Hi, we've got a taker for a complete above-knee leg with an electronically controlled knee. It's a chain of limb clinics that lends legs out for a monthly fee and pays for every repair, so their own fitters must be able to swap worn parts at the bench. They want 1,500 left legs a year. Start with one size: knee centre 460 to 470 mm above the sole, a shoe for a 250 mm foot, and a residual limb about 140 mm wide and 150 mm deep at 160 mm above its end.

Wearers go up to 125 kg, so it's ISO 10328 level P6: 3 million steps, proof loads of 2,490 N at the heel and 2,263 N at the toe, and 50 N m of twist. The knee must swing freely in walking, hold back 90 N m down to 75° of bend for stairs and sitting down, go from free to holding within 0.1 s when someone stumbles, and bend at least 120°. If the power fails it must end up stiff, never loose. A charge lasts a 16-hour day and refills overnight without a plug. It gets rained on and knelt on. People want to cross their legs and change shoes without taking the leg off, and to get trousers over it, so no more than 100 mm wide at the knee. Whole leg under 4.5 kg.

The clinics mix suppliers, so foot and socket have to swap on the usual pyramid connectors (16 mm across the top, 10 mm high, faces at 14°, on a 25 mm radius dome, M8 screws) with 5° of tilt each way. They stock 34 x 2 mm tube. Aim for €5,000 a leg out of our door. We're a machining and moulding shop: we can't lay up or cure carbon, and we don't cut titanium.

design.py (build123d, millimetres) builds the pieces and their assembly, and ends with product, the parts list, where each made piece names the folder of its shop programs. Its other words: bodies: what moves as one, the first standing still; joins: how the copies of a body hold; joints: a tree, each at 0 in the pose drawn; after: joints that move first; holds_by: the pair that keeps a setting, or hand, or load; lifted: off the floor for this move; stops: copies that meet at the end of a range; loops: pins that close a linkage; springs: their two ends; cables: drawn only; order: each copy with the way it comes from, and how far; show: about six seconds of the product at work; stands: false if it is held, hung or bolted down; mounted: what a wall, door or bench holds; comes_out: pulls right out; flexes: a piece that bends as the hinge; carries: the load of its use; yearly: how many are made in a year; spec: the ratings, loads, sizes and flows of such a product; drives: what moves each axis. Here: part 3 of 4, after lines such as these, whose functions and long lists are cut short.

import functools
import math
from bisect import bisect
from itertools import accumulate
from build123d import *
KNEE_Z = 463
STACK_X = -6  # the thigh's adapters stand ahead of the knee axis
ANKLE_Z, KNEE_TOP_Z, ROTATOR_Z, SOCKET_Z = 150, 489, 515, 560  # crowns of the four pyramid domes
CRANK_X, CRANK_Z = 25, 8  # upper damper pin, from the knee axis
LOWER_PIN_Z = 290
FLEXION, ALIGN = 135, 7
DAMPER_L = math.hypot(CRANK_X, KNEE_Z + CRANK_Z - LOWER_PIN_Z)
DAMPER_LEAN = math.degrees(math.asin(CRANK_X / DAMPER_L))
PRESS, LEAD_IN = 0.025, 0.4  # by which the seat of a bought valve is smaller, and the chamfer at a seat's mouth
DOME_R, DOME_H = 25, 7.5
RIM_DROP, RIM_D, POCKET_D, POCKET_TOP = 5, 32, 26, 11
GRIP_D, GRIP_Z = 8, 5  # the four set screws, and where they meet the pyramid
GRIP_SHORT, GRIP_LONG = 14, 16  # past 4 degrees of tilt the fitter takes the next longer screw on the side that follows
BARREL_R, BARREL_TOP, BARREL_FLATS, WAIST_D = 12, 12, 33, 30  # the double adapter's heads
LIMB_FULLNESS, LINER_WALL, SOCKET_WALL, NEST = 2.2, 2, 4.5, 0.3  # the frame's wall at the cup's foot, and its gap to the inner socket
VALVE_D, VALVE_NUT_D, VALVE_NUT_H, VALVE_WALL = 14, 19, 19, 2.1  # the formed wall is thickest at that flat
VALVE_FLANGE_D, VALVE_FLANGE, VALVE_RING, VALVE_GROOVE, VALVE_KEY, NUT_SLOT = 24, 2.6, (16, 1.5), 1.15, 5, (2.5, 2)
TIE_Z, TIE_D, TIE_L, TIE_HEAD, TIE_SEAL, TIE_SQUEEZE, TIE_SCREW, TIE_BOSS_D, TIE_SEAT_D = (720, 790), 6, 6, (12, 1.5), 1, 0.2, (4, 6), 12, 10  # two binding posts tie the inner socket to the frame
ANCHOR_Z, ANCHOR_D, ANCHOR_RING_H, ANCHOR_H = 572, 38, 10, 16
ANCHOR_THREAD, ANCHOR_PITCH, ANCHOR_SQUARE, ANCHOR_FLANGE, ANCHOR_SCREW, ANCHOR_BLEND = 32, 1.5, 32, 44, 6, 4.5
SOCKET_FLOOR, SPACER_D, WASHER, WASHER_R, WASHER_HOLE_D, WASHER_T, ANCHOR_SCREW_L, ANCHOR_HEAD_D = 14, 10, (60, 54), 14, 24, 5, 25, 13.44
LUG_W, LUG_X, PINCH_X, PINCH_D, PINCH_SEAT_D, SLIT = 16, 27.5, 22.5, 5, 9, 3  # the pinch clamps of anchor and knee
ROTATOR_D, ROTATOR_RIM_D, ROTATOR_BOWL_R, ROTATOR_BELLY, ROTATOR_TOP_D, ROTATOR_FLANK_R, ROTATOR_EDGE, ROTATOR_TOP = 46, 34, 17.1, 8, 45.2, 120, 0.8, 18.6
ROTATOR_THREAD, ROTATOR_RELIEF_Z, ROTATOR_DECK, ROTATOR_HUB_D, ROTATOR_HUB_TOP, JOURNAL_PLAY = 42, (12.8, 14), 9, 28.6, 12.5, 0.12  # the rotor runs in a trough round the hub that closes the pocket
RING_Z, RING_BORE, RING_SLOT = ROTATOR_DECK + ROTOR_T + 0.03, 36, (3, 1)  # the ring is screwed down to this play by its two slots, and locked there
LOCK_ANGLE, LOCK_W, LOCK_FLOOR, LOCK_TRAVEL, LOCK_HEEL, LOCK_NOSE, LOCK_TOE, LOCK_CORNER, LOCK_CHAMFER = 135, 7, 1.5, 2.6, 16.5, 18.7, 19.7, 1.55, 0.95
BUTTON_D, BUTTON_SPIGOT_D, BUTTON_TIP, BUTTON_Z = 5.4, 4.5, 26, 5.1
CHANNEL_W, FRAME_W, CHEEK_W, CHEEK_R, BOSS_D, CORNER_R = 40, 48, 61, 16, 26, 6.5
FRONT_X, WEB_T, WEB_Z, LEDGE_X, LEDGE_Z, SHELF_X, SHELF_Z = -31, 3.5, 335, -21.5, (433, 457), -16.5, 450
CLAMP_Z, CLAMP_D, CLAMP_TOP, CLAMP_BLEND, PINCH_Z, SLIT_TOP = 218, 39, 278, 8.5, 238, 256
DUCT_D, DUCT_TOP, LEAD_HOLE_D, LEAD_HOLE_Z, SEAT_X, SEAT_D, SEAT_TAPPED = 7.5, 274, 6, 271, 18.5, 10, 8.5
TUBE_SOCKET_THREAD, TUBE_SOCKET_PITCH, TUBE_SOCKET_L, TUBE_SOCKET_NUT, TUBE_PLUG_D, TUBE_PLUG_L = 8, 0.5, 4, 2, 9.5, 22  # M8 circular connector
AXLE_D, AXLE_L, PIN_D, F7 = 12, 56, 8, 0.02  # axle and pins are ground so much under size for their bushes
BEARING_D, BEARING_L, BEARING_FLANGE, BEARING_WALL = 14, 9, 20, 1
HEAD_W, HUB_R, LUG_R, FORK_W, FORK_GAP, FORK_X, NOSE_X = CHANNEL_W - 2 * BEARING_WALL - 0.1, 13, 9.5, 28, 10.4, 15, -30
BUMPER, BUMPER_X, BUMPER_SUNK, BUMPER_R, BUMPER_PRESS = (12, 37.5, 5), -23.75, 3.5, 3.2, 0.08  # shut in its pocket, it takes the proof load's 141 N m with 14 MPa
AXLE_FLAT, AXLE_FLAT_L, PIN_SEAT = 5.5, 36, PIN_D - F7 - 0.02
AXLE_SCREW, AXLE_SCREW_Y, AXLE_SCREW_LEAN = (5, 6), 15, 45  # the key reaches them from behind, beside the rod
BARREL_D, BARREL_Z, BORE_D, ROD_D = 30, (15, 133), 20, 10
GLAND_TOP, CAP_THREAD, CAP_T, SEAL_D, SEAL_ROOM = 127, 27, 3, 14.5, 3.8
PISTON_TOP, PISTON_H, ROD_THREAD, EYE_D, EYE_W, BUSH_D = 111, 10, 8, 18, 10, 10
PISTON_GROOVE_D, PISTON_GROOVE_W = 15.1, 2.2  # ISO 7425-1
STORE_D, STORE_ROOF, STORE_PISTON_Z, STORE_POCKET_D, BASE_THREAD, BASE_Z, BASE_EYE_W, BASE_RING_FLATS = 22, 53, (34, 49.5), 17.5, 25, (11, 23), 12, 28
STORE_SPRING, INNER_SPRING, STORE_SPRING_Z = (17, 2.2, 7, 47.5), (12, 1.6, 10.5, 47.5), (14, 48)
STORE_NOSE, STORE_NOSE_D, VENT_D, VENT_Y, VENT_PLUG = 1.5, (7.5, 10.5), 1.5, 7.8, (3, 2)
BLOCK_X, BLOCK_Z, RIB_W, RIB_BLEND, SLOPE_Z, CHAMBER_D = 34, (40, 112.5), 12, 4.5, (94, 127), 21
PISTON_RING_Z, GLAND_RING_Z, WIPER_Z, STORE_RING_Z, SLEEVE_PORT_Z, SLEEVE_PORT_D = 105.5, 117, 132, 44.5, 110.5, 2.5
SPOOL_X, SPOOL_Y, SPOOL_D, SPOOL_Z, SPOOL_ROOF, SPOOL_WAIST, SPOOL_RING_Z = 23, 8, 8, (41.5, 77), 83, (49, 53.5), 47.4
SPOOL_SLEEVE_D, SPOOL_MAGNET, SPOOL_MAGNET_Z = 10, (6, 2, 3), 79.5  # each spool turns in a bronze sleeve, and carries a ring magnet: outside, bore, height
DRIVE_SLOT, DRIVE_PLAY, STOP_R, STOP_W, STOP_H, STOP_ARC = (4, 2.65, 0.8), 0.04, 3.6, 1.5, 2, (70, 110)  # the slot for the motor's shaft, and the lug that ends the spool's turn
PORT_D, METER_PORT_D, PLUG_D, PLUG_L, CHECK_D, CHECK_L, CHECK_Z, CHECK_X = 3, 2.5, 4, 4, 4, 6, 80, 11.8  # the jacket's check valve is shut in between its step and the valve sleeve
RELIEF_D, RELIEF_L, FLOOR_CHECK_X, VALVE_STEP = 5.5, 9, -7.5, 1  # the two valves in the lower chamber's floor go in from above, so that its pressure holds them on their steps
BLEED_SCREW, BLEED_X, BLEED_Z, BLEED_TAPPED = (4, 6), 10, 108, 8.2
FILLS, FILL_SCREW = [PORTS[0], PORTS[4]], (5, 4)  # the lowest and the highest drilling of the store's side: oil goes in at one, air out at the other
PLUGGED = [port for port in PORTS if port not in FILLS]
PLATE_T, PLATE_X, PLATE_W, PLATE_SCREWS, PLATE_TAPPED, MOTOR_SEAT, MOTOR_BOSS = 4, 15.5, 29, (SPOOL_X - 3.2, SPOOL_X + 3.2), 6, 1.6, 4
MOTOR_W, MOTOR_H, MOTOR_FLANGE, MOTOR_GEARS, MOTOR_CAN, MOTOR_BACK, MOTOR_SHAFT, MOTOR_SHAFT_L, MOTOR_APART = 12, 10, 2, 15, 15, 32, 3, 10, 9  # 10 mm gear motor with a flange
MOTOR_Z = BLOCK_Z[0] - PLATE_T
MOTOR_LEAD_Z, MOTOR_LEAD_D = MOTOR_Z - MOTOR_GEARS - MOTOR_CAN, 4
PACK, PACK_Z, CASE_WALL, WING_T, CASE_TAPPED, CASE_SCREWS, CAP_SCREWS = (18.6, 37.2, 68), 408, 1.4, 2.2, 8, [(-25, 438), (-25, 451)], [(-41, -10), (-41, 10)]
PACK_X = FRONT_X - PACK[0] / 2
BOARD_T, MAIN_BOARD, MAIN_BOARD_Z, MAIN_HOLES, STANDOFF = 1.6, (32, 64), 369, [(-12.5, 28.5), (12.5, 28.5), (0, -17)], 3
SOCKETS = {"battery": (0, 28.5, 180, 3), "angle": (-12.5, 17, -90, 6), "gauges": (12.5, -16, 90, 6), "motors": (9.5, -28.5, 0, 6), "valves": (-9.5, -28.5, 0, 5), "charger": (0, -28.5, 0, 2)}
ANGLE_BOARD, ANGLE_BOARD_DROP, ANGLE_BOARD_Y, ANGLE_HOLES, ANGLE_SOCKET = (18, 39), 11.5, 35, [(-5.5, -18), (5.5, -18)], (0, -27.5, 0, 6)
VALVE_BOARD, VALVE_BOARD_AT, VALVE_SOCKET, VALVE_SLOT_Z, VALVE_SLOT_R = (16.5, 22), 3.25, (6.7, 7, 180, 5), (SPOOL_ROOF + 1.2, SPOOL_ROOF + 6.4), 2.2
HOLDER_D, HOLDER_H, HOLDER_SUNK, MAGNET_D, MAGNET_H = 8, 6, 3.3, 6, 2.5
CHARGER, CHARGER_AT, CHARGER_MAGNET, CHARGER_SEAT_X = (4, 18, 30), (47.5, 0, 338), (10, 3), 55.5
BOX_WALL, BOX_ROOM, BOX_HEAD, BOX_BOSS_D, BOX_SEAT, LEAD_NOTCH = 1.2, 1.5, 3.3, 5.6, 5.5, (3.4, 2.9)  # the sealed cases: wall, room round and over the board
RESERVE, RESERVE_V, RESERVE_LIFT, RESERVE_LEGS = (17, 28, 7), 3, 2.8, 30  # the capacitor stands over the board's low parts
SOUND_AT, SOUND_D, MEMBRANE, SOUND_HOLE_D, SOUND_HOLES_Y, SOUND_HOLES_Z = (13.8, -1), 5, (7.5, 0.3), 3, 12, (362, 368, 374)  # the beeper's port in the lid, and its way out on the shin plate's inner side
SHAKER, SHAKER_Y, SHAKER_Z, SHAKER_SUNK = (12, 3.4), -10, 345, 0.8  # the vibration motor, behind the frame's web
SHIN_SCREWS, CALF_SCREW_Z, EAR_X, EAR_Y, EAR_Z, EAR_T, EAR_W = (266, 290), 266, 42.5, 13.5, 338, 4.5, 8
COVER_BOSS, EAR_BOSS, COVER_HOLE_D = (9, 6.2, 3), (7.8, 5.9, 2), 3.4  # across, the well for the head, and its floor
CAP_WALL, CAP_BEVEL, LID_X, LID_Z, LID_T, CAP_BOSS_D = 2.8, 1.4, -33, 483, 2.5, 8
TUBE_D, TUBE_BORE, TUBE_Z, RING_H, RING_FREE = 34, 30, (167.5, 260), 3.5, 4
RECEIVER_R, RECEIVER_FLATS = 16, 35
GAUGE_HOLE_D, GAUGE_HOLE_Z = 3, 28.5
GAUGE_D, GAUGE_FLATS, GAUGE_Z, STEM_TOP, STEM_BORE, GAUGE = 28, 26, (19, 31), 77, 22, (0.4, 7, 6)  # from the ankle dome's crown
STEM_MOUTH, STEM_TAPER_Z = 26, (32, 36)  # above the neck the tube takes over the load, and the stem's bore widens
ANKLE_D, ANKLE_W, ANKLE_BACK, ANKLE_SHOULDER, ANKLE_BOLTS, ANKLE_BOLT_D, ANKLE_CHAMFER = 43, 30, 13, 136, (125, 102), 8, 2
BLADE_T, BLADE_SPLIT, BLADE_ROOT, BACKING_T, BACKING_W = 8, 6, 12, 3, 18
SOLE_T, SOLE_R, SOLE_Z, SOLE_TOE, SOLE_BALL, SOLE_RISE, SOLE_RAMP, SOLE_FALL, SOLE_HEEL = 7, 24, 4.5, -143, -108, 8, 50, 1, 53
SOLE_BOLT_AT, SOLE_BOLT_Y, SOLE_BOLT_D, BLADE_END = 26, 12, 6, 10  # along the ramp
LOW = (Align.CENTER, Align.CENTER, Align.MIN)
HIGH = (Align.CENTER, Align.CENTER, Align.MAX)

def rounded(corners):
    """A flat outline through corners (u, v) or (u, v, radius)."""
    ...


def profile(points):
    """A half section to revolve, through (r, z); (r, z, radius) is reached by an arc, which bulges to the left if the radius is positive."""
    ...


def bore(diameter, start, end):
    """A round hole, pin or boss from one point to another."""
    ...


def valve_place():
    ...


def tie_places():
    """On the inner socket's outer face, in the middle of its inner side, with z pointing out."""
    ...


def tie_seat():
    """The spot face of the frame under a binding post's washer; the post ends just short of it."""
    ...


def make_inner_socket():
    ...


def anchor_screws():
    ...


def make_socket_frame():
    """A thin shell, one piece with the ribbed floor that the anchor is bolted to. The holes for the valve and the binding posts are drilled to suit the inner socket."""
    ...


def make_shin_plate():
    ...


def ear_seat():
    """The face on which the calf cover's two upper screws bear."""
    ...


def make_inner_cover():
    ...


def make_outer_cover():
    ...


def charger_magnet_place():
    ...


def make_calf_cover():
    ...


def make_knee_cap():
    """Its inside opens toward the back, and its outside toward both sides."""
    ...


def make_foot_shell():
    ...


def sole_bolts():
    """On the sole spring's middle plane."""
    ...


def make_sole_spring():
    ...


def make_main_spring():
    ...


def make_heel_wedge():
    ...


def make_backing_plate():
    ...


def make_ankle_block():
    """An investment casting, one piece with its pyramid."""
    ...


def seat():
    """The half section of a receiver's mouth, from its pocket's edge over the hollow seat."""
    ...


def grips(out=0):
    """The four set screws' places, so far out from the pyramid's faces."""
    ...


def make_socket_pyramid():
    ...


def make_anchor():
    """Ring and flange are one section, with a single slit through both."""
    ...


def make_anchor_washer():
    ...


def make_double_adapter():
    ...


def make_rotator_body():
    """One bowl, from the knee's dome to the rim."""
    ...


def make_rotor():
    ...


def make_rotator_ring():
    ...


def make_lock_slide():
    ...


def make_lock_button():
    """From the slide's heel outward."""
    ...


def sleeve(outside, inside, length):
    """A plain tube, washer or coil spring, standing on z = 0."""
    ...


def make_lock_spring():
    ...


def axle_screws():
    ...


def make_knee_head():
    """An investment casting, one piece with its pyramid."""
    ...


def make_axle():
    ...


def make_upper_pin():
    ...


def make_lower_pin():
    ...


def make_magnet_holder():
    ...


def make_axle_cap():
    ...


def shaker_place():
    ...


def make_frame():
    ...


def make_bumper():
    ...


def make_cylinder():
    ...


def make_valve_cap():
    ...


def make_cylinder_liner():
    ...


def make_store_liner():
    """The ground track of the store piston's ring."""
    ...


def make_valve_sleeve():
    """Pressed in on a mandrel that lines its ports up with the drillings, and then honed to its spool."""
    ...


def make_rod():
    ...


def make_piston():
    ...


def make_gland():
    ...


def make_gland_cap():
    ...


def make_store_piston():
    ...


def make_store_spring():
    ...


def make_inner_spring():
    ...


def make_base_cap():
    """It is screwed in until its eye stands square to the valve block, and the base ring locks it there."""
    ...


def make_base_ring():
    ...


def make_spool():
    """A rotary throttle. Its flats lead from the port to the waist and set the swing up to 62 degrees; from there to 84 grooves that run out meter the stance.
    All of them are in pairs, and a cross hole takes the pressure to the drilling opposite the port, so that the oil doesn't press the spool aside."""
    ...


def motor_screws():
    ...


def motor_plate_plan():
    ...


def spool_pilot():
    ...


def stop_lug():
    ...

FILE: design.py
def make_motor_plate():
    """It keeps the sleeves in. Two pilots stand in them and take the spools' thrust; on each is a lug that limits the turn."""
    thrust = SPOOL_Z[0] - MOTOR_Z
    with BuildPart() as plate:
        extrude(motor_plate_plan(), PLATE_T)
        for y in (-SPOOL_Y, SPOOL_Y):
            extrude(Pos(SPOOL_X, y) * spool_pilot(), thrust)
            extrude(Pos(SPOOL_X, y, thrust) * stop_lug(), STOP_H, dir=(0, 0, 1))
        with Locations(Plane.XY.offset(thrust)):
            with Locations((SPOOL_X, -SPOOL_Y), (SPOOL_X, SPOOL_Y)):
                Hole(MOTOR_BOSS / 2 + 0.015)
            with Locations(*motor_screws()):
                CounterBoreHole(0.9, 1.6, thrust - MOTOR_SEAT)
            with Locations(*[(x, 0) for x in PLATE_SCREWS]):
                Hole(1.7)
    return plate.part


def make_motor_case():
    """Bonded to the motor plate with sealant, which also closes the lead's hole. From the plate's underside."""
    long, wide, deep = MOTOR_W + 0.5, 2 * SPOOL_Y + MOTOR_H + 0.5, MOTOR_BACK + 0.5
    with BuildPart() as case:
        extrude(motor_plate_plan(), -2)
        with BuildSketch():
            with Locations((SPOOL_X, 0)):
                RectangleRounded(long + 2 * BOX_WALL, wide + 2 * BOX_WALL, BOX_WALL)
        extrude(amount=-deep - BOX_WALL)
        with Locations((SPOOL_X, 0)):
            Box(long, wide, deep, align=HIGH, mode=Mode.SUBTRACT)
        add(bore(MOTOR_LEAD_D, (SPOOL_X - 0.6, -PLATE_W, MOTOR_LEAD_Z - MOTOR_Z), (SPOOL_X - 0.6, 0, MOTOR_LEAD_Z - MOTOR_Z)), mode=Mode.SUBTRACT)
    return case.part


# ---------------------------------------------------------------- tube adapter
def make_tube():
    with BuildPart() as tube:
        add(sleeve(TUBE_D, TUBE_BORE, TUBE_Z[1] - TUBE_Z[0]))
    return tube.part


def make_tube_ring():
    """Soft, so that it seals the gauges' room and leads no load past them."""
    return sleeve(TUBE_D, TUBE_BORE, RING_FREE)


def tube_receiver_blank():
    collar, stem, (low, high) = TUBE_Z[0] - RING_H - ANKLE_Z, TUBE_BORE / 2 - 0.06, GAUGE_Z
    return profile([(STEM_BORE / 2, POCKET_TOP), (POCKET_D / 2, POCKET_TOP), *seat(), (RIM_D / 2, -RIM_DROP), (TUBE_D / 2, BARREL_TOP, -RECEIVER_R), (TUBE_D / 2, collar), (stem, collar), (stem, low), (GAUGE_D / 2, low),
                    (GAUGE_D / 2, high), (stem, high), (stem, STEM_TOP - 0.8), (stem - 0.8, STEM_TOP), (STEM_MOUTH / 2, STEM_TOP), (STEM_MOUTH / 2, STEM_TAPER_Z[1]), (STEM_BORE / 2, STEM_TAPER_Z[0])])

def make_tube_receiver():
    """The tube is bonded on its stem, so that the wearer's weight runs through the thin neck that carries the gauges."""
    low, high = GAUGE_Z
    with BuildPart() as receiver:
        revolve(tube_receiver_blank(), Axis.Z)
        Box(RECEIVER_FLATS, RECEIVER_FLATS, 200, rotation=(0, 0, 45), mode=Mode.INTERSECT)
        with Locations(*grips()):
            Cylinder(GRIP_D / 2, 20, align=LOW, mode=Mode.SUBTRACT)
        with Locations((0, 0, low)), GridLocations(GAUGE_FLATS + 6, 0, 2, 1):
            Box(6, GAUGE_D, high - low, align=LOW, mode=Mode.SUBTRACT)
        add(bore(GAUGE_HOLE_D, (-GAUGE_D, 0, GAUGE_HOLE_Z), (GAUGE_D, 0, GAUGE_HOLE_Z)), mode=Mode.SUBTRACT)
    return receiver.part


# ---------------------------------------------------------------- electrics
def board(size, centre, holes):
    with BuildPart() as bare:
        with BuildSketch():
            with Locations(centre):
                RectangleRounded(*size, 2)
            for hole in holes:
                with Locations(hole):
                    Circle(1.35, mode=Mode.SUBTRACT)
        extrude(amount=BOARD_T)
    return bare.part


def make_main_board():
    return board(MAIN_BOARD, (0, 0), MAIN_HOLES)


def make_angle_board():
    return board(ANGLE_BOARD, (0, -ANGLE_BOARD_DROP), ANGLE_HOLES)


def make_valve_board():
    return board(VALVE_BOARD, (VALVE_BOARD_AT, 0), [])


def board_room(size, more):
    """The plan of a case, so much outside its room for a board and the board's plugs."""
    with BuildSketch() as plan:
        RectangleRounded(size[0] + 2 * (BOX_ROOM + more), size[1] + 2 * (BOX_ROOM + more), 3 + more)
    return plan.sketch


def make_board_tray():
    """In the main board's coordinates."""
    with BuildPart() as tray:
        extrude(Pos(0, 0, -STANDOFF) * board_room(MAIN_BOARD, BOX_WALL), STANDOFF + BOARD_T)
        extrude(Pos(0, 0, BOX_WALL - STANDOFF) * board_room(MAIN_BOARD, 0), STANDOFF + BOARD_T, mode=Mode.SUBTRACT)
        with Locations(*MAIN_HOLES):
            Cylinder(BOX_BOSS_D / 2, STANDOFF, align=HIGH)
            Cylinder(1.4, STANDOFF, align=HIGH, mode=Mode.SUBTRACT)
    return tray.part


def make_board_lid():
    """The board's screws hold it on a bead of sealant, which also closes the notches of the leads. In the main board's coordinates."""
    hump = RESERVE_LIFT + RESERVE[2] + 0.3
    with BuildPart() as lid:
        extrude(Pos(0, 0, BOARD_T) * board_room(MAIN_BOARD, BOX_WALL), BOX_HEAD + BOX_WALL)
        chamfer(lid.edges().group_by(Axis.Z)[-1], 1)
        with Locations((0, RESERVE_V, BOARD_T)):
            Box(RESERVE[0] + 0.6 + 2 * BOX_WALL, RESERVE_LEGS + 1 + 2 * BOX_WALL, hump + BOX_WALL, align=LOW)
            chamfer(lid.edges().group_by(Axis.Z)[-1], 1)
            Box(RESERVE[0] + 0.6, RESERVE_LEGS + 1, hump, align=LOW, mode=Mode.SUBTRACT)
        extrude(Pos(0, 0, BOARD_T) * board_room(MAIN_BOARD, 0), BOX_HEAD, mode=Mode.SUBTRACT)
        with Locations(*[(u, v, BOARD_T) for u, v in MAIN_HOLES]):
            Cylinder(BOX_BOSS_D / 2, BOX_HEAD, align=LOW)
            with Locations((0, 0, BOX_HEAD + BOX_WALL)):
                CounterBoreHole(1.4, 2.5, BOARD_T + BOX_HEAD + BOX_WALL - BOX_SEAT)
        with Locations(*[socket_place(Location(), row) for row in SOCKETS.values()]):
            Box(LEAD_NOTCH[0], 8, LEAD_NOTCH[1], align=(Align.CENTER, Align.MAX, Align.MIN), mode=Mode.SUBTRACT)
        with Locations((*SOUND_AT, BOARD_T + BOX_HEAD + BOX_WALL)):
            Hole(SOUND_D / 2)
    return lid.part


def make_sensor_mount():
    """A tub that closes the inner bush and holds the angle chip over the magnet; it is filled with potting gel once the lead is plugged in. From the axle, with z = 0 under the board."""
    boss, wall, rim = ANGLE_BOARD_Y - BOARD_T - CHEEK_W / 2, ANGLE_BOARD_Y - BOARD_T - FRAME_W / 2, -BOARD_T - 1.5
    room = lambda more: Pos(0, -ANGLE_BOARD_DROP, rim) * board_room((ANGLE_BOARD[0] - 2, ANGLE_BOARD[1] - 0.6), more)
    with BuildPart() as mount:
        extrude(room(BOX_WALL), BOX_HEAD + BOX_WALL - rim)
        Cylinder(BOSS_D / 2 + 1.8, boss + 4, align=LOW)
        extrude(room(0), BOX_HEAD - rim, mode=Mode.SUBTRACT)
        with Locations((0, 0, 1.5)):  # the floor over the chip
            Cylinder(BOSS_D / 2 + 1.4, boss, align=LOW)
        with Locations(*ANGLE_HOLES):
            Cylinder(3, wall, align=LOW)
            Cylinder(1.4, wall, align=LOW, mode=Mode.SUBTRACT)
        with Locations((0, 0, boss)):
            Cylinder(BOSS_D / 2 + 0.2, wall, align=LOW, mode=Mode.SUBTRACT)
            Cylinder(HOLDER_D / 2 + 1, 0.6, align=HIGH, mode=Mode.SUBTRACT)
        with Locations((*ANGLE_SOCKET[:2], rim)):
            Box(LEAD_NOTCH[0], 8, LEAD_NOTCH[1] - rim, align=(Align.CENTER, Align.MAX, Align.MIN), mode=Mode.SUBTRACT)
    return mount.part


def make_battery_case():
    depth, width, height = PACK
    end, wing = CASE_SCREWS[0][0] + 5, FRAME_W / 2 + WING_T
    around = lambda more, x: [(x, -width / 2 - more), (x, width / 2 + more), (FRONT_X - depth - more, width / 2 + more, depth / 2 + more), (FRONT_X - depth - more, -width / 2 - more, depth / 2 + more)]
    with BuildPart() as case:
        extrude(Pos(0, 0, PACK_Z - CASE_WALL) * rounded(around(CASE_WALL + 0.1, FRONT_X)), height + 2 * CASE_WALL + 0.2, dir=(0, 0, 1))
        with BuildSketch(Plane.XY.offset(CASE_SCREWS[0][1] - 5)):  # wings that reach round the frame's edges
            add(rounded([(end, -wing), (end, wing), (FRONT_X - 2.4, wing, 2.4), (FRONT_X - 2.4, -wing, 2.4)]))
            add(rounded([(end, -FRAME_W / 2), (end, FRAME_W / 2), (FRONT_X, FRAME_W / 2), (FRONT_X, -FRAME_W / 2)]), mode=Mode.SUBTRACT)
        extrude(amount=CASE_SCREWS[1][1] - CASE_SCREWS[0][1] + 10)
        with Locations(*[(x, y, LID_Z) for x, y in CAP_SCREWS]):
            Cylinder(CAP_BOSS_D / 2, LID_Z - PACK_Z - height, align=HIGH)
            Cylinder(2, 5.5, align=HIGH, mode=Mode.SUBTRACT)
        extrude(Pos(0, 0, PACK_Z) * rounded(around(0.1, FRONT_X)), height + 0.2, dir=(0, 0, 1), mode=Mode.SUBTRACT)
        with Locations((FRONT_X, 0, PACK_Z)):  # the lead's notch
            Box(18, 6, 2 * CASE_WALL, align=HIGH, mode=Mode.SUBTRACT)
        add([bore(3.4, (x, -FRAME_W, z), (x, FRAME_W, z)) for x, z in CASE_SCREWS], mode=Mode.SUBTRACT)
    return case.part


# ---------------------------------------------------------------- bought parts
def screw(kind, d, length):
    """A "socket" (ISO 4762), "button" (ISO 7380), "sunk" (ISO 10642), "hexagon" (ISO 4017) or "set" screw (ISO 4026), its shank toward -z."""
    key = {1.6: 1.5, 2.5: 2, 3: 2.5, 5: 4, 6: 5, 8: 6}[d] if kind == "socket" else {2.5: 1.5, 3: 2, 4: 2.5, 5: 2.5, 6: 4, 8: 4}[d]
    top = {"socket": d, "button": 0.55 * d, "sunk": 0, "hexagon": 5.3, "set": 0}[kind]
    with BuildPart() as part:
        Cylinder(d / 2, length, align=HIGH)
        chamfer(part.edges().sort_by(Axis.Z)[0], min(0.12 * d, 0.6))
        if kind == "socket":
            Cylinder({1.6: 3, 3: 5.5, 5: 8.5}[d] / 2, top, align=LOW)
            chamfer(part.edges().sort_by(Axis.Z)[-1], 0.08 * d)
        if kind == "button":
            r = {2.5: 4.7, 3: 5.7, 4: 7.6, 6: 10.5}[d] / 2
            revolve(profile([(0, 0), (r, 0), (r, 0.15 * top), (0.4 * r + 0.3, top, -1.3 * r), (0, top)]), Axis.Z)
        if kind == "sunk":
            Cone(d / 2, ANCHOR_HEAD_D / 2, (ANCHOR_HEAD_D - d) / 2, align=HIGH)
        if kind == "hexagon":
            with BuildSketch():
                RegularPolygon(6.5, 6, major_radius=False)
            extrude(amount=top)
            revolve(profile([(6.3, top), (8, top), (8, top - 1)]), Axis.Z, mode=Mode.SUBTRACT)
        else:
            with BuildSketch(Plane.XY.offset(top)):
                RegularPolygon(key / 2, 6, major_radius=False)
            extrude(amount=-(0.55 * top or 0.39 * (length if kind == "set" else d)), mode=Mode.SUBTRACT)
    return part.part


def make_lock_nut():
    with BuildPart() as nut:
        with BuildSketch():
            RegularPolygon(5, 6, major_radius=False)
        extrude(amount=5.2)
        Cylinder(4.7, 7, align=LOW)
        Hole(SOLE_BOLT_D / 2)
    return nut.part


def cartridge(d, length):
    """A check valve, relief valve or sealing plug: a sleeve that its ball shuts."""
    with BuildPart() as valve:
        add(sleeve(d, d / 2, length))
        with Locations((0, 0, length / 2)):
            Sphere(0.35 * d)
    return valve.part


def disc(diameter, height):
    """A magnet, or a coin motor."""
    with BuildPart() as part:
        Cylinder(diameter / 2, height, align=LOW)
        chamfer(part.edges().filter_by(GeomType.CIRCLE), 0.15)
    return part.part


def make_lead_bush():
    """From the middle of the clamp: a ribbed stem in the hole, a flange outside."""
    r, outer = LEAD_HOLE_D / 2, CLAMP_D / 2
    with BuildPart() as bush:
        revolve(profile([(1.2, outer - 7), (r - 0.4, outer - 7), (r + 0.2, outer - 5), (r, outer - 5), (r, outer), (r + 1.5, outer), (r + 1.5, outer + 1), (1.2, outer + 1)]), Axis.Z)
    return bush.part


def make_tube_socket():
    """From the face that it seats on."""
    with BuildPart() as socket:
        Cylinder(TUBE_SOCKET_THREAD / 2, TUBE_SOCKET_L, align=LOW)
        with BuildSketch():
            RegularPolygon(5, 6, major_radius=False)
        extrude(amount=-TUBE_SOCKET_NUT)
        Cylinder(3.5, TUBE_SOCKET_NUT + 6, align=HIGH)
        with Locations((0, 0, -TUBE_SOCKET_NUT - 4)):  # the bead that the plug snaps over
            Torus(3.3, 0.5)
    return socket.part


def make_tube_plug():
    with BuildPart() as cable_plug:
        with Locations((0, 0, -TUBE_SOCKET_NUT)):
            Cylinder(TUBE_PLUG_D / 2, TUBE_PLUG_L, align=HIGH)
        chamfer(cable_plug.edges().sort_by(Axis.Z)[0], 2)
        add(make_tube_socket(), mode=Mode.SUBTRACT)
    return cable_plug.part


def make_reserve_capacitor():
    """From the board's top face."""
    with BuildPart() as capacitor:
        with Locations((0, 0, RESERVE_LIFT)):
            Box(*RESERVE, align=LOW)
            Box(3, RESERVE_LEGS + 0.4, 0.4, align=LOW)
        with GridLocations(0, RESERVE_LEGS, 1, 2):
            Box(3, 0.4, RESERVE_LIFT, align=LOW)
        with GridLocations(0, RESERVE_LEGS - 1.6, 1, 2):  # the feet that are soldered
            Box(3, 2, 0.4, align=LOW)
    return capacitor.part


def make_insert():
    with BuildPart() as insert:
        Cylinder(2, 4, align=HIGH)
        Hole(1.5)
    return insert.part


def o_ring(inside, cord):
    with BuildPart() as ring:
        Torus((inside + cord) / 2, cord / 2)
    return ring.part


def make_knee_bush():
    """From its flange's underside."""
    r, out, end = AXLE_D / 2, BEARING_D / 2, BEARING_WALL - BEARING_L
    with BuildPart() as bush:
        revolve(profile([(r, end), (out - 0.2, end), (out, end + 0.6), (out, 0), (BEARING_FLANGE / 2, 0), (BEARING_FLANGE / 2, BEARING_WALL), (r + 0.9, BEARING_WALL), (r, BEARING_WALL - 0.9, -0.9)]), Axis.Z)
    return bush.part


def make_rod_seal():
    r, out, middle = ROD_D / 2, SEAL_D / 2, (ROD_D + SEAL_D) / 4
    with BuildPart() as seal:
        revolve(profile([(middle, 1.6), (r + 0.6, 3.6), (r + 0.2, 3.6), (r - 0.2, 3), (r + 0.1, 1.6), (r + 0.1, 0), (out - 0.1, 0), (out - 0.1, 1.6), (out + 0.2, 3), (out - 0.2, 3.6), (out - 0.6, 3.6)]), Axis.Z)
    return seal.part


def make_piston_seal():
    return sleeve(BORE_D + 0.6, PISTON_GROOVE_D, PISTON_GROOVE_W - 0.2)


def make_valve_motor():
    with BuildPart() as motor:
        Box(MOTOR_W, MOTOR_H, MOTOR_FLANGE, align=HIGH)
        Cylinder(MOTOR_H / 2 - 0.05, MOTOR_GEARS + MOTOR_CAN, align=HIGH)
        Cylinder(MOTOR_BOSS / 2, 0.8, align=LOW)
        Cylinder(MOTOR_SHAFT / 2 + 0.03, 2 * MOTOR_FLANGE, mode=Mode.SUBTRACT)
        with Locations((0, 0, -MOTOR_FLANGE)):  # the room of the last planet carrier
            Cylinder(3.4, 2.6, align=HIGH, mode=Mode.SUBTRACT)
        with GridLocations(MOTOR_APART, 0, 2, 1):
            Cylinder(0.8, MOTOR_FLANGE, align=HIGH, mode=Mode.SUBTRACT)
        with Locations((0, 0, -MOTOR_BACK)), GridLocations(6, 0, 2, 1):  # the solder tags
            Box(0.3, 1.5, MOTOR_BACK - MOTOR_GEARS - MOTOR_CAN, align=LOW)
    return motor.part


def make_motor_shaft():
    with BuildPart() as shaft:
        with Locations((0, 0, -4.5)):
            Cylinder(MOTOR_SHAFT / 2, MOTOR_SHAFT_L + 4.5, align=LOW)
        with Locations((0, MOTOR_SHAFT / 2 - 0.5, 1)):
            Box(MOTOR_SHAFT, MOTOR_SHAFT, MOTOR_SHAFT_L, align=(Align.CENTER, Align.MIN, Align.MIN), mode=Mode.SUBTRACT)
        with Locations((0, 0, -4.5)):  # the last planet carrier
            Cylinder(3.2, 2.4, align=LOW)
    return shaft.part


def make_suction_valve():
    """Its flange lies in the inner socket on an O-ring, and has a hexagon socket to hold it by; its stem passes through both shells."""
    r, flange, end, face = VALVE_D / 2, VALVE_FLANGE_D / 2, VALVE_NUT_H, -VALVE_WALL
    near, far = VALVE_RING[0] / 2, VALVE_RING[0] / 2 + 1.35 * VALVE_RING[1]
    with BuildPart() as valve:
        revolve(profile([(1.5, face - VALVE_FLANGE), (flange - 1.5, face - VALVE_FLANGE), (flange, face - VALVE_FLANGE + 1.5, -1.5), (flange, face), (far, face), (far, face - VALVE_GROOVE), (near, face - VALVE_GROOVE), (near, face),
                         (r, face), (r, end), (4, end), (4, end + 1), (1.5, end + 1)]), Axis.Z)
        with BuildSketch(Plane.XY.offset(face - VALVE_FLANGE)):
            RegularPolygon(VALVE_KEY / 2, 6, major_radius=False)
        extrude(amount=VALVE_KEY, mode=Mode.SUBTRACT)
    return valve.part


def make_valve_nut():
    """It bears on the inner socket, through a hole in the frame. Four slots in its face take a tubular key from outside."""
    with BuildPart() as nut:
        add(sleeve(VALVE_NUT_D, VALVE_D, VALVE_NUT_H))
        fillet(nut.edges().group_by(Axis.Z)[-1].sort_by(SortBy.RADIUS)[-1], 0.8)
        with Locations((0, 0, VALVE_NUT_H)), PolarLocations(0, 2, angular_range=180):
            Box(VALVE_NUT_D + 1, *NUT_SLOT, align=HIGH, mode=Mode.SUBTRACT)
    return nut.part


def make_binding_post():
    """From its head's underside; the thread is closed under the head."""
    with BuildPart() as post:
        Cylinder(TIE_HEAD[0] / 2, TIE_HEAD[1], align=HIGH)
        fillet(post.edges().sort_by(Axis.Z)[0], 0.6 * TIE_HEAD[1])
        add(sleeve(TIE_D, TIE_SCREW[0], TIE_L))
        with Locations((0, 0, -TIE_HEAD[1])):
            Box(TIE_HEAD[0], 1, TIE_HEAD[1] / 2, align=LOW, mode=Mode.SUBTRACT)
    return post.part


def make_battery():
    with BuildPart() as pack:
        with BuildSketch():
            SlotOverall(PACK[1], PACK[0], rotation=90)
        extrude(amount=PACK[2])
    return pack.part


def slab(size):
    with BuildPart() as part:
        Box(*size)
    return part.part


def plug(ways):
    """A JST SH side-entry socket with its plug in, the mouth toward -y."""
    with BuildPart() as part:
        with Locations((0, -0.45, 0)):
            Box(ways + 2, 4.25, 2.95, align=LOW)
        with Locations((0, -3.4, 0.2)):
            Box(ways + 1, 2, 2.6, align=LOW)
    return part.part


# ---------------------------------------------------------------- places
ALONG_X, ALONG_Y, AGAINST_X, AGAINST_Y, FLIP = Rot(0, 90, 0), Rot(-90, 0, 0), Rot(0, -90, 0), Rot(90, 0, 0), Rot(180, 0, 0)  # where a piece's z points
ANCHOR, SOCKET_JOINT = Pos(STACK_X, 0, ANCHOR_Z), Pos(STACK_X, 0, SOCKET_Z) * FLIP
ADAPTER_JOINT, KNEE_JOINT, ANKLE_JOINT = Pos(STACK_X, 0, ROTATOR_Z), Pos(STACK_X, 0, KNEE_TOP_Z), Pos(0, 0, ANKLE_Z)
LOCK, KNEE = KNEE_JOINT * Rot(0, 0, LOCK_ANGLE), Pos(0, 0, KNEE_Z)
DAMPER = Pos(0, 0, LOWER_PIN_Z) * Rot(0, DAMPER_LEAN, 0)
VALVES = [DAMPER * Pos(SPOOL_X, y, 0) for y in (-SPOOL_Y, SPOOL_Y)]
MAIN = Plane((FRONT_X - STANDOFF, 0, MAIN_BOARD_Z), x_dir=(0, -1, 0), z_dir=(-1, 0, 0)).location
ANGLE = KNEE * Pos(0, ANGLE_BOARD_Y, 0) * AGAINST_Y
VALVE_SENSORS = DAMPER * Pos(SPOOL_X, 0, VALVE_SLOT_Z[0])
SHORT_GRIPS = [SOCKET_JOINT * grip for grip in grips(GRIP_SHORT)]
LONG_GRIPS = [joint * grip for joint in (ADAPTER_JOINT, ANKLE_JOINT) for grip in grips(GRIP_LONG)]
ROTATOR_GRIPS = [KNEE_JOINT * grip for grip in grips(GRIP_LONG)]


def socket_place(on, row):
    return on * Pos(row[0], row[1], BOARD_T) * Rot(0, 0, row[2])


if __name__ == "__main__":
    pinch_screw, anchor_screw = screw("socket", PINCH_D, 16), screw("sunk", ANCHOR_SCREW, ANCHOR_SCREW_L)
    short_grip, long_grip, wedge, spool = screw("set", GRIP_D, GRIP_SHORT), screw("set", GRIP_D, GRIP_LONG), make_heel_wedge(), make_spool()
    knee_bush, motor, motor_shaft = make_knee_bush(), make_valve_motor(), make_motor_shaft()
    short_screw, long_screw, insert, check_valve = screw("button", 3, 6), screw("button", 3, 10), make_insert(), cartridge(CHECK_D, CHECK_L)
    back, tie_head = ANKLE_BACK + BLADE_T, TIE_SQUEEZE - TIE_SEAL - LINER_WALL
    assembly = Compound(children=[
        Location() * make_inner_socket(),  # Inner socket-1
        Location() * make_socket_frame(),  # Socket frame-1
        valve_place().location * make_suction_valve(),  # Suction valve-1
        valve_place().location * Pos(0, 0, -VALVE_WALL - VALVE_GROOVE / 2) * o_ring(*VALVE_RING),  # Valve ring-1
        valve_place().location * make_valve_nut(),  # Valve nut-1
        *[place * Pos(0, 0, tie_head) * make_binding_post() for place in tie_places()],  # Binding post
        *[place * Pos(0, 0, tie_head) * sleeve(TIE_HEAD[0], TIE_D, TIE_SEAL) for place in tie_places()],  # Post seal
        *[place * Pos(0, 0, tie_seat()) * sleeve(9, 4.3, 0.8) for place in tie_places()],  # Post washer
        *[place * Pos(0, 0, tie_seat() + 0.8) * screw("button", *TIE_SCREW) for place in tie_places()],  # Post screw
        ANCHOR * make_anchor(),  # Anchor-1
        *[ANCHOR * Pos(0, 0, ANCHOR_H) * place * sleeve(SPACER_D, ANCHOR_SCREW + 0.6, SOCKET_FLOOR) for place in anchor_screws()],  # Anchor spacer
        ANCHOR * Pos(0, 0, ANCHOR_H + SOCKET_FLOOR) * make_anchor_washer(),  # Anchor washer-1
        *[ANCHOR * Pos(0, 0, ANCHOR_H + SOCKET_FLOOR + WASHER_T) * place * anchor_screw for place in anchor_screws()],  # Anchor screw
        ANCHOR * Pos(PINCH_X, -LUG_W / 2, ANCHOR_RING_H / 2) * AGAINST_Y * pinch_screw,  # Pinch screw-1
        SOCKET_JOINT * make_socket_pyramid(),  # Socket pyramid-1
        ADAPTER_JOINT * make_double_adapter(),  # Double adapter-1
        *[place * short_grip for place in SHORT_GRIPS],  # Short set screw
        *[place * long_grip for place in LONG_GRIPS],  # Long set screw
        *[place * long_grip for place in ROTATOR_GRIPS],  # Rotator set screw
        ADAPTER_JOINT * make_rotor(),  # Rotor-1
        KNEE_JOINT * make_rotator_body(),  # Rotator body-1
        KNEE_JOINT * make_rotator_ring(),  # Rotator ring-1
        LOCK * make_lock_slide(),  # Lock slide-1
        LOCK * Pos(LOCK_HEEL, 0, BUTTON_Z) * ALONG_X * make_lock_button(),  # Lock button-1
        LOCK * Pos(LOCK_HEEL - LOCK_TRAVEL, 0, BUTTON_Z) * ALONG_X * make_lock_spring(),  # Lock spring-1
        KNEE * make_knee_head(),  # Knee head-1
        KNEE * Rot(0, AXLE_SCREW_LEAN - 90, 0) * ALONG_Y * make_axle(),  # Axle-1
        *[KNEE * place * Pos(0, 0, AXLE_FLAT + AXLE_SCREW[1]) * screw("set", *AXLE_SCREW) for place in axle_screws()],  # Axle screw
        KNEE * ALONG_Y * Pos(0, 0, AXLE_L / 2 - HOLDER_SUNK) * make_magnet_holder(),  # Magnet holder-1
        KNEE * ALONG_Y * Pos(0, 0, AXLE_L / 2 - HOLDER_SUNK + HOLDER_H - MAGNET_H) * disc(MAGNET_D, MAGNET_H),  # Magnet-1
        *[KNEE * side * Pos(0, 0, CHANNEL_W / 2) * FLIP * knee_bush for side in (AGAINST_Y, ALONG_Y)],  # Knee bush
        KNEE * Pos(CRANK_X, -FORK_W / 2, CRANK_Z) * ALONG_Y * make_upper_pin(),  # Upper pin-1
        Location() * make_frame(),  # Frame-1
        Pos(BUMPER_X, 0, LEDGE_Z[1] - BUMPER_SUNK) * make_bumper(),  # Bumper-1
        KNEE * AGAINST_Y * Pos(0, 0, CHEEK_W / 2) * make_axle_cap(),  # Axle cap-1
        DAMPER * Pos(0, -FRAME_W / 2, 0) * ALONG_Y * make_lower_pin(),  # Lower pin-1
        Pos(0, 0, LEAD_HOLE_Z) * AGAINST_Y * make_lead_bush(),  # Lead bush-1
        Pos(0, 0, TUBE_Z[1]) * make_tube_socket(),  # Tube socket-1
        Pos(0, 0, TUBE_Z[1]) * make_tube_plug(),  # Tube plug-1
        Pos(PINCH_X, LUG_W / 2, PINCH_Z) * ALONG_Y * pinch_screw,  # Pinch screw-2
        DAMPER * make_cylinder(),  # Cylinder-1
        DAMPER * make_cylinder_liner(),  # Cylinder liner-1
        DAMPER * make_gland(),  # Gland-1
        DAMPER * Pos(0, 0, GLAND_RING_Z) * o_ring(22, 1.5),  # Gland ring-1
        DAMPER * Pos(0, 0, GLAND_TOP) * FLIP * make_rod_seal(),  # Rod seal-1
        DAMPER * make_gland_cap(),  # Gland cap-1
        DAMPER * Pos(0, 0, WIPER_Z) * o_ring(ROD_D, 1.5),  # Wiper ring-1
        DAMPER * Pos(0, 0, DAMPER_L) * make_rod(),  # Rod-1
        DAMPER * Pos(0, -EYE_W / 2, DAMPER_L) * ALONG_Y * sleeve(BUSH_D, PIN_D, EYE_W),  # Upper bush-1
        DAMPER * make_piston(),  # Piston-1
        DAMPER * Pos(0, 0, PISTON_RING_Z - PISTON_GROOVE_W / 2 + 0.1) * make_piston_seal(),  # Piston ring-1
        DAMPER * make_store_liner(),  # Store liner-1
        DAMPER * make_store_piston(),  # Store piston-1
        DAMPER * Pos(0, 0, STORE_RING_Z) * o_ring(19, 1.5),  # Store ring-1
        DAMPER * Pos(0, 0, STORE_SPRING_Z[0]) * make_store_spring(),  # Store spring-1
        DAMPER * Pos(0, 0, STORE_SPRING_Z[0]) * make_inner_spring(),  # Inner spring-1
        DAMPER * make_base_cap(),  # Base cap-1
        DAMPER * Pos(0, VENT_Y, BASE_Z[0]) * sleeve(VENT_PLUG[0] + 0.1, VENT_D, VENT_PLUG[1]),  # Vent plug-1
        DAMPER * Pos(0, 0, BARREL_Z[0] - CAP_T) * make_base_ring(),  # Base ring-1
        DAMPER * Pos(0, -BASE_EYE_W / 2, 0) * ALONG_Y * sleeve(BUSH_D, PIN_D, BASE_EYE_W),  # Lower bush-1
        DAMPER * Pos(0, 0, STORE_ROOF + VALVE_STEP) * cartridge(RELIEF_D, RELIEF_L),  # Relief valve-1
        DAMPER * Pos(FLOOR_CHECK_X, 0, STORE_ROOF + VALVE_STEP) * check_valve,  # Check valve-1
        DAMPER * Pos(CHECK_X, -SPOOL_Y, CHECK_Z) * ALONG_X * check_valve,  # Check valve-2
        *[DAMPER * Pos(BLOCK_X, y, z) * AGAINST_X * cartridge(PLUG_D + PRESS, PLUG_L) for y, z, *_ in PLUGGED],  # Port plug
        *[DAMPER * Pos(BLOCK_X, y, z) * ALONG_X * screw("set", *FILL_SCREW) for y, z, *_ in FILLS],  # Fill screw
        DAMPER * Pos(BLEED_X, -BARREL_D / 2, BLEED_Z) * AGAINST_Y * screw("button", *BLEED_SCREW),  # Bleed screw-1
        *[valve * make_valve_sleeve() for valve in VALVES],  # Valve sleeve
        *[valve * spool for valve in VALVES],  # Spool
        *[valve * Pos(0, 0, SPOOL_MAGNET_Z) * sleeve(*SPOOL_MAGNET) for valve in VALVES],  # Spool magnet
        *[valve * Pos(0, 0, SPOOL_RING_Z) * o_ring(6, 1) for valve in VALVES],  # Spool ring
        DAMPER * Pos(0, 0, MOTOR_Z) * make_motor_plate(),  # Motor plate-1
        *[valve * Pos(0, 0, MOTOR_Z) * motor for valve in VALVES],  # Valve motor
        *[valve * Pos(0, 0, MOTOR_Z) * motor_shaft for valve in VALVES],  # Motor shaft
        *[DAMPER * Pos(x, y, MOTOR_Z + MOTOR_SEAT) * screw("socket", 1.6, 3) for x, y in motor_screws()],  # Motor screw
        *[DAMPER * Pos(x, 0, MOTOR_Z) * FLIP * screw("socket", 3, 8) for x in PLATE_SCREWS],  # Plate screw
        DAMPER * Pos(0, 0, MOTOR_Z) * make_motor_case(),  # Motor case-1
        VALVE_SENSORS * make_valve_board(),  # Valve board-1
        socket_place(VALVE_SENSORS, VALVE_SOCKET) * plug(VALVE_SOCKET[3]),  # Valve plug-1
        DAMPER * make_valve_cap(),  # Valve cap-1
        MAIN * make_main_board(),  # Main board-1
        MAIN * Pos(0, RESERVE_V, BOARD_T) * make_reserve_capacitor(),  # Reserve capacitor-1
        MAIN * make_board_tray(),  # Board tray-1
        MAIN * make_board_lid(),  # Board lid-1
        MAIN * Pos(*SOUND_AT, BOARD_T + BOX_HEAD + BOX_WALL) * sleeve(MEMBRANE[0], SOUND_D, MEMBRANE[1]),  # Sound membrane-1
        shaker_place() * disc(*SHAKER),  # Vibration motor-1
        *[MAIN * Pos(u, v, BOX_SEAT) * screw("button", 2.5, 12) for u, v in MAIN_HOLES],  # Board screw
        *[socket_place(MAIN, row) * plug(row[3]) for row in SOCKETS.values() if row[3] == 6],  # Six-way plug
        socket_place(MAIN, SOCKETS["valves"]) * plug(5),  # Five-way plug-1
        socket_place(ANGLE, ANGLE_SOCKET) * plug(6),  # Angle plug-1
        socket_place(MAIN, SOCKETS["battery"]) * plug(3),  # Battery plug-1
        socket_place(MAIN, SOCKETS["charger"]) * plug(2),  # Charger plug-1
        ANGLE * make_angle_board(),  # Angle board-1
        ANGLE * Pos(0, 0, BOARD_T) * make_sensor_mount(),  # Sensor mount-1
        *[ANGLE * Pos(u, v, 0) * FLIP * screw("button", 2.5, 14) for u, v in ANGLE_HOLES],  # Sensor screw
        Pos(PACK_X, 0, PACK_Z) * make_battery(),  # Battery-1
        Location() * make_battery_case(),  # Battery case-1
        *[Pos(x, 0, z) * side * Pos(0, 0, FRAME_W / 2 + WING_T) * screw("button", 3, 8) for side in (AGAINST_Y, ALONG_Y) for x, z in CASE_SCREWS],  # Case screw
        Pos(CHARGER_AT) * slab(CHARGER),  # Charging receiver-1
        charger_magnet_place() * disc(*CHARGER_MAGNET),  # Charger magnet-1
        Location() * make_outer_cover(),  # Outer cover-1
        Location() * make_inner_cover(),  # Inner cover-1
        Location() * make_shin_plate(),  # Shin plate-1
        Location() * make_calf_cover(),  # Calf cover-1
        Location() * make_knee_cap(),  # Knee cap-1
        *[place * insert for place in [*[Pos(x, y, LID_Z) for x, y in CAP_SCREWS], *[Pos(EAR_X + EAR_T, y, EAR_Z) * ALONG_X for y in (-EAR_Y, EAR_Y)]]],  # Insert
        *[place * short_screw for place in [*[Pos(x, y, LID_Z + LID_T) for x, y in CAP_SCREWS], *[Pos(ear_seat(), y, EAR_Z) * ALONG_X for y in (-EAR_Y, EAR_Y)]]],  # Short cover screw

        *[place * Pos(0, 0, SEAT_X + COVER_BOSS[2]) * long_screw for place in [*[Pos(0, 0, z) * AGAINST_X for z in SHIN_SCREWS], Pos(0, 0, CALF_SCREW_Z) * ALONG_X]],  # Long cover screw
        Pos(0, 0, TUBE_Z[0]) * make_tube(),  # Tube-1
        Pos(0, 0, TUBE_Z[0] - RING_H) * make_tube_ring(),  # Tube ring-1
        ANKLE_JOINT * make_tube_receiver(),  # Tube receiver-1
        *[ANKLE_JOINT * Pos(side * (GAUGE_FLATS + GAUGE[0]) / 2, 0, GAUGE_Z[0] + 1 + GAUGE[2] / 2) * slab(GAUGE) for side in (-1, 1)],  # Strain gauge
        Location() * make_ankle_block(),  # Ankle block-1
        Location() * make_main_spring(),  # Main spring-1
        Pos(back, 0, sum(ANKLE_BOLTS) / 2) * ALONG_X * make_backing_plate(),  # Backing plate-1
        *[Pos(back + BACKING_T, 0, z) * ALONG_X * sleeve(16, 8.4, 1.6) for z in ANKLE_BOLTS],  # Ankle washer
        *[Pos(back + BACKING_T + 1.6, 0, z) * ALONG_X * screw("hexagon", ANKLE_BOLT_D, 25) for z in ANKLE_BOLTS],  # Ankle bolt
        Location() * make_sole_spring(),  # Sole spring-1
        *[Pos(0, y, 0) * wedge for y in (-SOLE_BOLT_Y, SOLE_BOLT_Y)],  # Heel wedge
        *[place * Pos(0, 0, -SOLE_T / 2) * FLIP * screw("button", SOLE_BOLT_D, 25) for place in sole_bolts()],  # Sole bolt
        *[place * Pos(0, 0, SOLE_T / 2 + BLADE_T) * sleeve(12, 6.4, 1.6) for place in sole_bolts()],  # Sole washer
        *[place * Pos(0, 0, SOLE_T / 2 + BLADE_T + 1.6) * make_lock_nut() for place in sole_bolts()],  # Sole nut
        Location() * make_foot_shell(),  # Foot shell-1
    ])


# ---------------------------------------------------------------- product
def at(place, *point):
    return [round(v, 4) for v in (place * Pos(*point or (0, 0, 0))).position]


def way(place, *direction):
    return [round(v, 6) for v in (place * Pos(*direction or (0, 0, 1))).position - place.position]


def copies(name, first, last=None):
    return [f"{name}-{k}" for k in (range(first, last + 1) if last else range(1, first + 1))]


def made(name, material, finish, *threads, **more):
    return {name: {"folder": name.lower().replace(" ", "_"), "material": material, "finish": finish, **({"threads": list(threads)} if threads else {}), **more}}


def thread(male, d, pitch, start, end, x=0):
    return {"male": male, "d": d, "pitch": pitch, "from": [x, 0, start], "to": [x, 0, end]}


def put(names, direction, travel):
    return {"put": [names] if isinstance(names, str) else names, "from": direction, "travel": travel}


def group(name, first, *steps):
    return {"group": name, "steps": [{"put": [first] if isinstance(first, str) else first}, *steps]}


def lead(d, *points):
    return {"d": d, "finish": "black rubber", "through": [list(point) for point in points]}


def from_plug(row, on=MAIN, sense=1, aside=0, link="shin"):
    place = socket_place(on, row)
    return link, at(place, aside, -4.4, 1.5), way(place, 0, -sense, 0)


def to_damper(side):
    """The points of a lead from the main board through the frame's window, and along the channel's wall."""
    return [("shin", [-27, side * 13, 323], [1, side * 0.3, -0.6]), ("shin", [-8, side * 17.7, 314], [1, 0, -0.3])]


def coiled(radius, top, bottom, turns):
    """The points of a lead that is coiled in the tube."""
    fall = (top - bottom) / turns
    places = [Pos(0, 0, top - fall * k / 4) * Rot(0, 0, 90 * k) for k in range(4 * turns + 1)]
    return [("shin", at(place, radius, 0, 0), way(place, 0, 1, -fall / (2 * math.pi * radius))) for place in places]


UP, DOWN, FORE, AFT, OUTER, INNER = [0, 0, 1], [0, 0, -1], [-1, 0, 0], [1, 0, 0], [0, -1, 0], [0, 1, 0]
OUT, IN, BEHIND = way(DAMPER), way(DAMPER, 0, 0, -1), way(DAMPER, 1, 0, 0)  # along and across the damper
ALLOY, DARK, RUBBER = "aluminium 7075-T6", "#303032 plastic", {"material": "rubber NBR", "finish": "black rubber"}
CARBON, LINED = {"material": "carbon fibre and epoxy laminate", "finish": "#202020 plastic"}, {"material": "mild steel strip with sintered bronze and PTFE lining", "finish": "tin-plated steel"}
STAINLESS = "stainless steel 420"
CHAMPAGNE, BLACK = "#9c9474 anodised aluminium", "#202020 anodised aluminium"
THROTTLES = ("flexion valve", "extension valve")
MOTOR = "coreless planetary gear motor 10 mm with flange, 64 to 1, 6 V, 190 rpm, 0.035 N m, stall 0.08 N m at 0.4 A"
ON_BOARD = [*copies("Six-way plug", 3), "Five-way plug-1", "Battery plug-1", "Charger plug-1", "Reserve capacitor-1"]
BACK_OFF, TAKE_OUT = 4 * 360, 13 * 360  # turns of a set screw that free the pyramid, and that take it out
GRIPS = dict(zip(copies("Short set screw", 4) + copies("Long set screw", 8) + copies("Rotator set screw", 4), SHORT_GRIPS + LONG_GRIPS + ROTATOR_GRIPS))
# Each alignment joint: its place, the bodies above and below, which of them holds the set screws, these screws, and the pyramid that they press on
ALIGNMENTS = {"socket alignment": (SOCKET_JOINT, "socket", "adapter", "adapter", copies("Short set screw", 4), "Socket pyramid-1"),
              "adapter alignment": (ADAPTER_JOINT, "adapter", "rotor", "adapter", copies("Long set screw", 4), "Rotor-1"),
              "knee alignment": (KNEE_JOINT, "rotator", "knee head", "rotator", copies("Rotator set screw", 4), "Knee head-1"),
              "ankle alignment": (ANKLE_JOINT, "shin", "ankle", "shin", copies("Long set screw", 5, 8), "Ankle block-1")}


def alignment(name):
    place, above, below, _, screws, pyramid = ALIGNMENTS[name]
    return {"name": name, "type": "ball", "on": above, "moves": below, "at": at(place, 0, 0, -DOME_R), "axis": UP, "range": [-ALIGN, ALIGN],
            "after": {copy.lower(): BACK_OFF for copy in screws}, "holds_by": [screws[0], pyramid], "lifted": True}


def tighten(name):
    return [put(copy, way(GRIPS[copy]), 20) for copy in ALIGNMENTS[name][4]]


def bend(knee):
    """The knee's angle, and the way that the store's piston gives to the rod's volume."""
    crank = Vector(CRANK_X, 0, CRANK_Z).rotate(Axis.Y, knee)
    stroke = DAMPER_L - math.hypot(crank.X, KNEE_Z + crank.Z - LOWER_PIN_Z)
    return {"knee": knee, "oil store": round(stroke * (ROD_D / STORE_D) ** 2, 1)}


def valve_steps(k):
    return [group(f"spool {k}", f"Spool-{k}", put(f"Spool ring-{k}", IN, 10), put(f"Spool magnet-{k}", OUT, 5)), put(f"@spool {k}", OUT, 12)]


def tie_steps(k):
    place = tie_places()[k - 1]
    return [group(f"post {k}", f"Binding post-{k}", put(f"Post seal-{k}", way(place), 10)), {"put": [f"@post {k}"], "path": [way(place, 0, 0, -25), [0, 0, 200]]},
            put(f"Post washer-{k}", way(place), 8), put(f"Post screw-{k}", way(place), 14)]


product = {
    "name": "Above-knee leg prosthesis with a hydraulic microprocessor knee",
    "yearly": 1500,  # whole legs of this kind
    "pieces": {
        **made("Inner socket", "LDPE", "#dcdcd8 plastic"),  # soft: it gives in the windows, and folds to come out
        **made("Socket frame", "PA6-GF30", "#262422 plastic"),
        **made("Anchor", STAINLESS, "blackened steel", thread(False, ANCHOR_THREAD, ANCHOR_PITCH, 0, ANCHOR_H)),
        **made("Anchor washer", ALLOY, "anodised aluminium"),
        **made("Socket pyramid", STAINLESS, "stainless steel", thread(True, ANCHOR_THREAD, ANCHOR_PITCH, SOCKET_Z - ANCHOR_Z, SOCKET_Z - ANCHOR_Z - ANCHOR_RING_H)),
        **made("Double adapter", STAINLESS, "chrome"),
        **made("Rotor", STAINLESS, "stainless steel"),
        **made("Rotator body", STAINLESS, "#c4c2b8 stainless steel", thread(False, ROTATOR_THREAD, 1, ROTATOR_RELIEF_Z[1], ROTATOR_TOP)),
        **made("Rotator ring", STAINLESS, "blackened steel", thread(True, ROTATOR_THREAD, 1, RING_Z, ROTATOR_TOP)),
        **made("Lock slide", STAINLESS, "stainless steel"),
        **made("Lock button", "stainless steel 303", "stainless steel"),
        **made("Lock spring", "stainless steel 304", "stainless steel"),
        **made("Knee head", STAINLESS, "#6a6a6c stainless steel"),
        **made("Axle", "stainless steel 420", "stainless steel"),
        **made("Upper pin", "stainless steel 420", "stainless steel"),
        **made("Lower pin", "stainless steel 420", "stainless steel"),
        **made("Magnet holder", "brass C360", "brass"),
        **made("Axle cap", ALLOY, "aluminium"),
        **made("Frame", ALLOY, BLACK),
        **made("Bumper", "acetal (POM)", "black plastic"),  # hard, as it bears every toe-off; the extension valve brakes the shin before it lands
        **made("Cylinder", ALLOY, CHAMPAGNE, thread(False, CAP_THREAD, 1, GLAND_TOP, BARREL_Z[1]), thread(False, BASE_THREAD, 1, BARREL_Z[0], BASE_Z[1])),
        **made("Cylinder liner", "alloy steel 42CrMo4", "bright steel"),
        **made("Gland", "phosphor bronze", "bronze"),
        **made("Gland cap", ALLOY, BLACK, thread(True, CAP_THREAD, 1, GLAND_TOP, BARREL_Z[1])),
        **made("Rod", "alloy steel 42CrMo4", "#505052 chrome", thread(True, ROD_THREAD, 1, PISTON_TOP - DAMPER_L, PISTON_TOP - PISTON_H + 0.5 - DAMPER_L)),
        **made("Piston", "phosphor bronze", "bronze", thread(False, ROD_THREAD, 1, PISTON_TOP - PISTON_H, PISTON_TOP)),
        **made("Store liner", "stainless steel 303", "stainless steel"),
        **made("Store piston", ALLOY, "anodised aluminium"),
        **made("Store spring", "spring steel", "spring steel"),
        **made("Inner spring", "spring steel", "spring steel"),
        **made("Base cap", ALLOY, BLACK, thread(True, BASE_THREAD, 1, *BASE_Z)),
        **made("Base ring", ALLOY, BLACK, thread(False, BASE_THREAD, 1, 0, CAP_T)),
        **made("Valve sleeve", "phosphor bronze", "bronze"),
        **made("Spool", "stainless steel 420", "stainless steel"),
        **made("Motor plate", "phosphor bronze", "bronze"),
        **made("Motor case", "PA12", DARK),
        **made("Valve cap", "PA12", "black plastic"),
        **made("Main board", "FR4", "green"),
        **made("Board tray", "PA12", DARK),
        **made("Board lid", "PA12", DARK),
        **made("Angle board", "FR4", "green"),
        **made("Valve board", "FR4", "green"),
        **made("Sensor mount", "PA12", DARK),
        **made("Battery case", "PA12", DARK),
        **made("Outer cover", "ASA", DARK),
        **made("Inner cover", "ASA", DARK),
        **made("Shin plate", "ASA", DARK),
        **made("Calf cover", "ASA", DARK),
        **made("Knee cap", "ASA", DARK),
        **made("Tube", "aluminium 6061-T6", CHAMPAGNE),
        **made("Tube ring", "rubber EPDM", "black rubber"),
        **made("Tube receiver", STAINLESS, "chrome"),
        **made("Ankle block", STAINLESS, "blackened steel"),
        **made("Backing plate", ALLOY, BLACK),
        **made("Heel wedge", "rubber EPDM", "black rubber"),
        **made("Foot shell", "rubber NR", "#c9a585 plastic"),
        "Main spring": {"bought": "carbon keel spring, size 25, 125 kg, laminated to drawing by a subcontractor", **CARBON, "grams": 127},
        "Sole spring": {"bought": "carbon sole spring, size 25 left, 125 kg, laminated to drawing by a subcontractor", **CARBON, "grams": 92},
        "Suction valve": {"bought": "one-way suction valve for a prosthetic socket, stem M14 x 1", "material": "acetal (POM)", "finish": "grey plastic", "grams": 5.5,
                          "threads": [thread(True, VALVE_D, 1, -1, VALVE_NUT_H)]},
        "Valve nut": {"bought": "slotted sleeve nut M14 x 1 for a socket valve", "material": "acetal (POM)", "finish": "grey plastic", "grams": 3.4, "threads": [thread(False, VALVE_D, 1, 0, VALVE_NUT_H)]},
        "Valve ring": {"bought": "ORING 16x1.5", **RUBBER},
        "Binding post": {"bought": "closed binding post M4 x 6, barrel 6, flat head 12", "material": "stainless steel 303", "finish": "stainless steel", "grams": 2, "threads": [thread(False, TIE_SCREW[0], 0.7, 0.5, TIE_L)]},
        "Post seal": {"bought": "rubber sealing washer 6 x 12 x 1", "material": "rubber EPDM", "finish": "black rubber", "grams": 0.1},
        "Post washer": {"bought": "ISO7089 M4"},
        "Post screw": {"bought": "ISO7380 M4x6", "finish": "blackened steel"},
        "Anchor spacer": {"bought": "round spacer for M6, 10 x 6.6 x 14, aluminium", "material": "aluminium 6061-T6", "finish": "aluminium", "grams": 1.7},
        "Anchor screw": {"bought": "ISO10642 M6x25"},
        "Pinch screw": {"bought": "ISO4762 M5x16"},
        "Short set screw": {"bought": "ISO4026 M8x14", "finish": "zinc steel"},
        "Long set screw": {"bought": "ISO4026 M8x16", "finish": "zinc steel"},
        "Rotator set screw": {"bought": "ISO4026 M8x16", "finish": "blackened steel"},
        "Axle screw": {"bought": "ISO4026 M5x6"},
        "Magnet": {"bought": "MAGNET 6x2.5"},  # magnetised across
        "Charger magnet": {"bought": "MAGNET 10x3"},
        "Spool magnet": {"bought": "ring magnet 6 x 2 x 3, magnetised across, neodymium", "material": "neodymium", "finish": "nickel", "grams": 0.57},
        "Knee bush": {"bought": "flanged composite bush 12 x 14 x 9, flange 20", **LINED, "grams": 3.96},
        "Upper bush": {"bought": "wrapped composite bush 8 x 10 x 10", **LINED, "grams": 2.12},
        "Lower bush": {"bought": "wrapped composite bush 8 x 10 x 12", **LINED, "grams": 2.54},
        "Rod seal": {"bought": "hydraulic rod seal 10 x 14.5 x 3.6, NBR u-cup with a PTFE-faced lip, 350 bar", **RUBBER, "grams": 0.35},
        "Gland ring": {"bought": "ORING 22x1.5", **RUBBER},
        "Wiper ring": {"bought": "ORING 10x1.5", **RUBBER},
        "Piston ring": {"bought": "hydraulic piston seal 20 x 15.1 x 2.2, PTFE slide ring on an NBR ring, 400 bar", **RUBBER, "grams": 0.5},
        "Store ring": {"bought": "ORING 19x1.5", **RUBBER},
        "Spool ring": {"bought": "ORING 6x1", **RUBBER},
        # The porous skins of these two let air and sound through and keep water and grit out; only their rims are drawn
        "Vent plug": {"bought": "press-in vent plug 3 x 2, porous PTFE, IP67", "material": "PTFE", "finish": "white plastic", "grams": 0.02},
        "Sound membrane": {"bought": "self-adhesive acoustic vent 7.5 x 5, IP67", "material": "PET", "finish": "black plastic", "grams": 0.02},
        # Both check valves open from the store's side: the first into the lower chamber, the second into the jacket that leads to the upper one
        "Check valve": {"bought": "press-in ball check valve 4 x 6, 280 bar", "material": "stainless steel 303", "finish": "stainless steel", "grams": 0.5},
        "Relief valve": {"bought": "press-in pressure relief valve 5.5 x 9, opens at 200 bar", "material": "stainless steel 303", "finish": "stainless steel", "grams": 1.3},
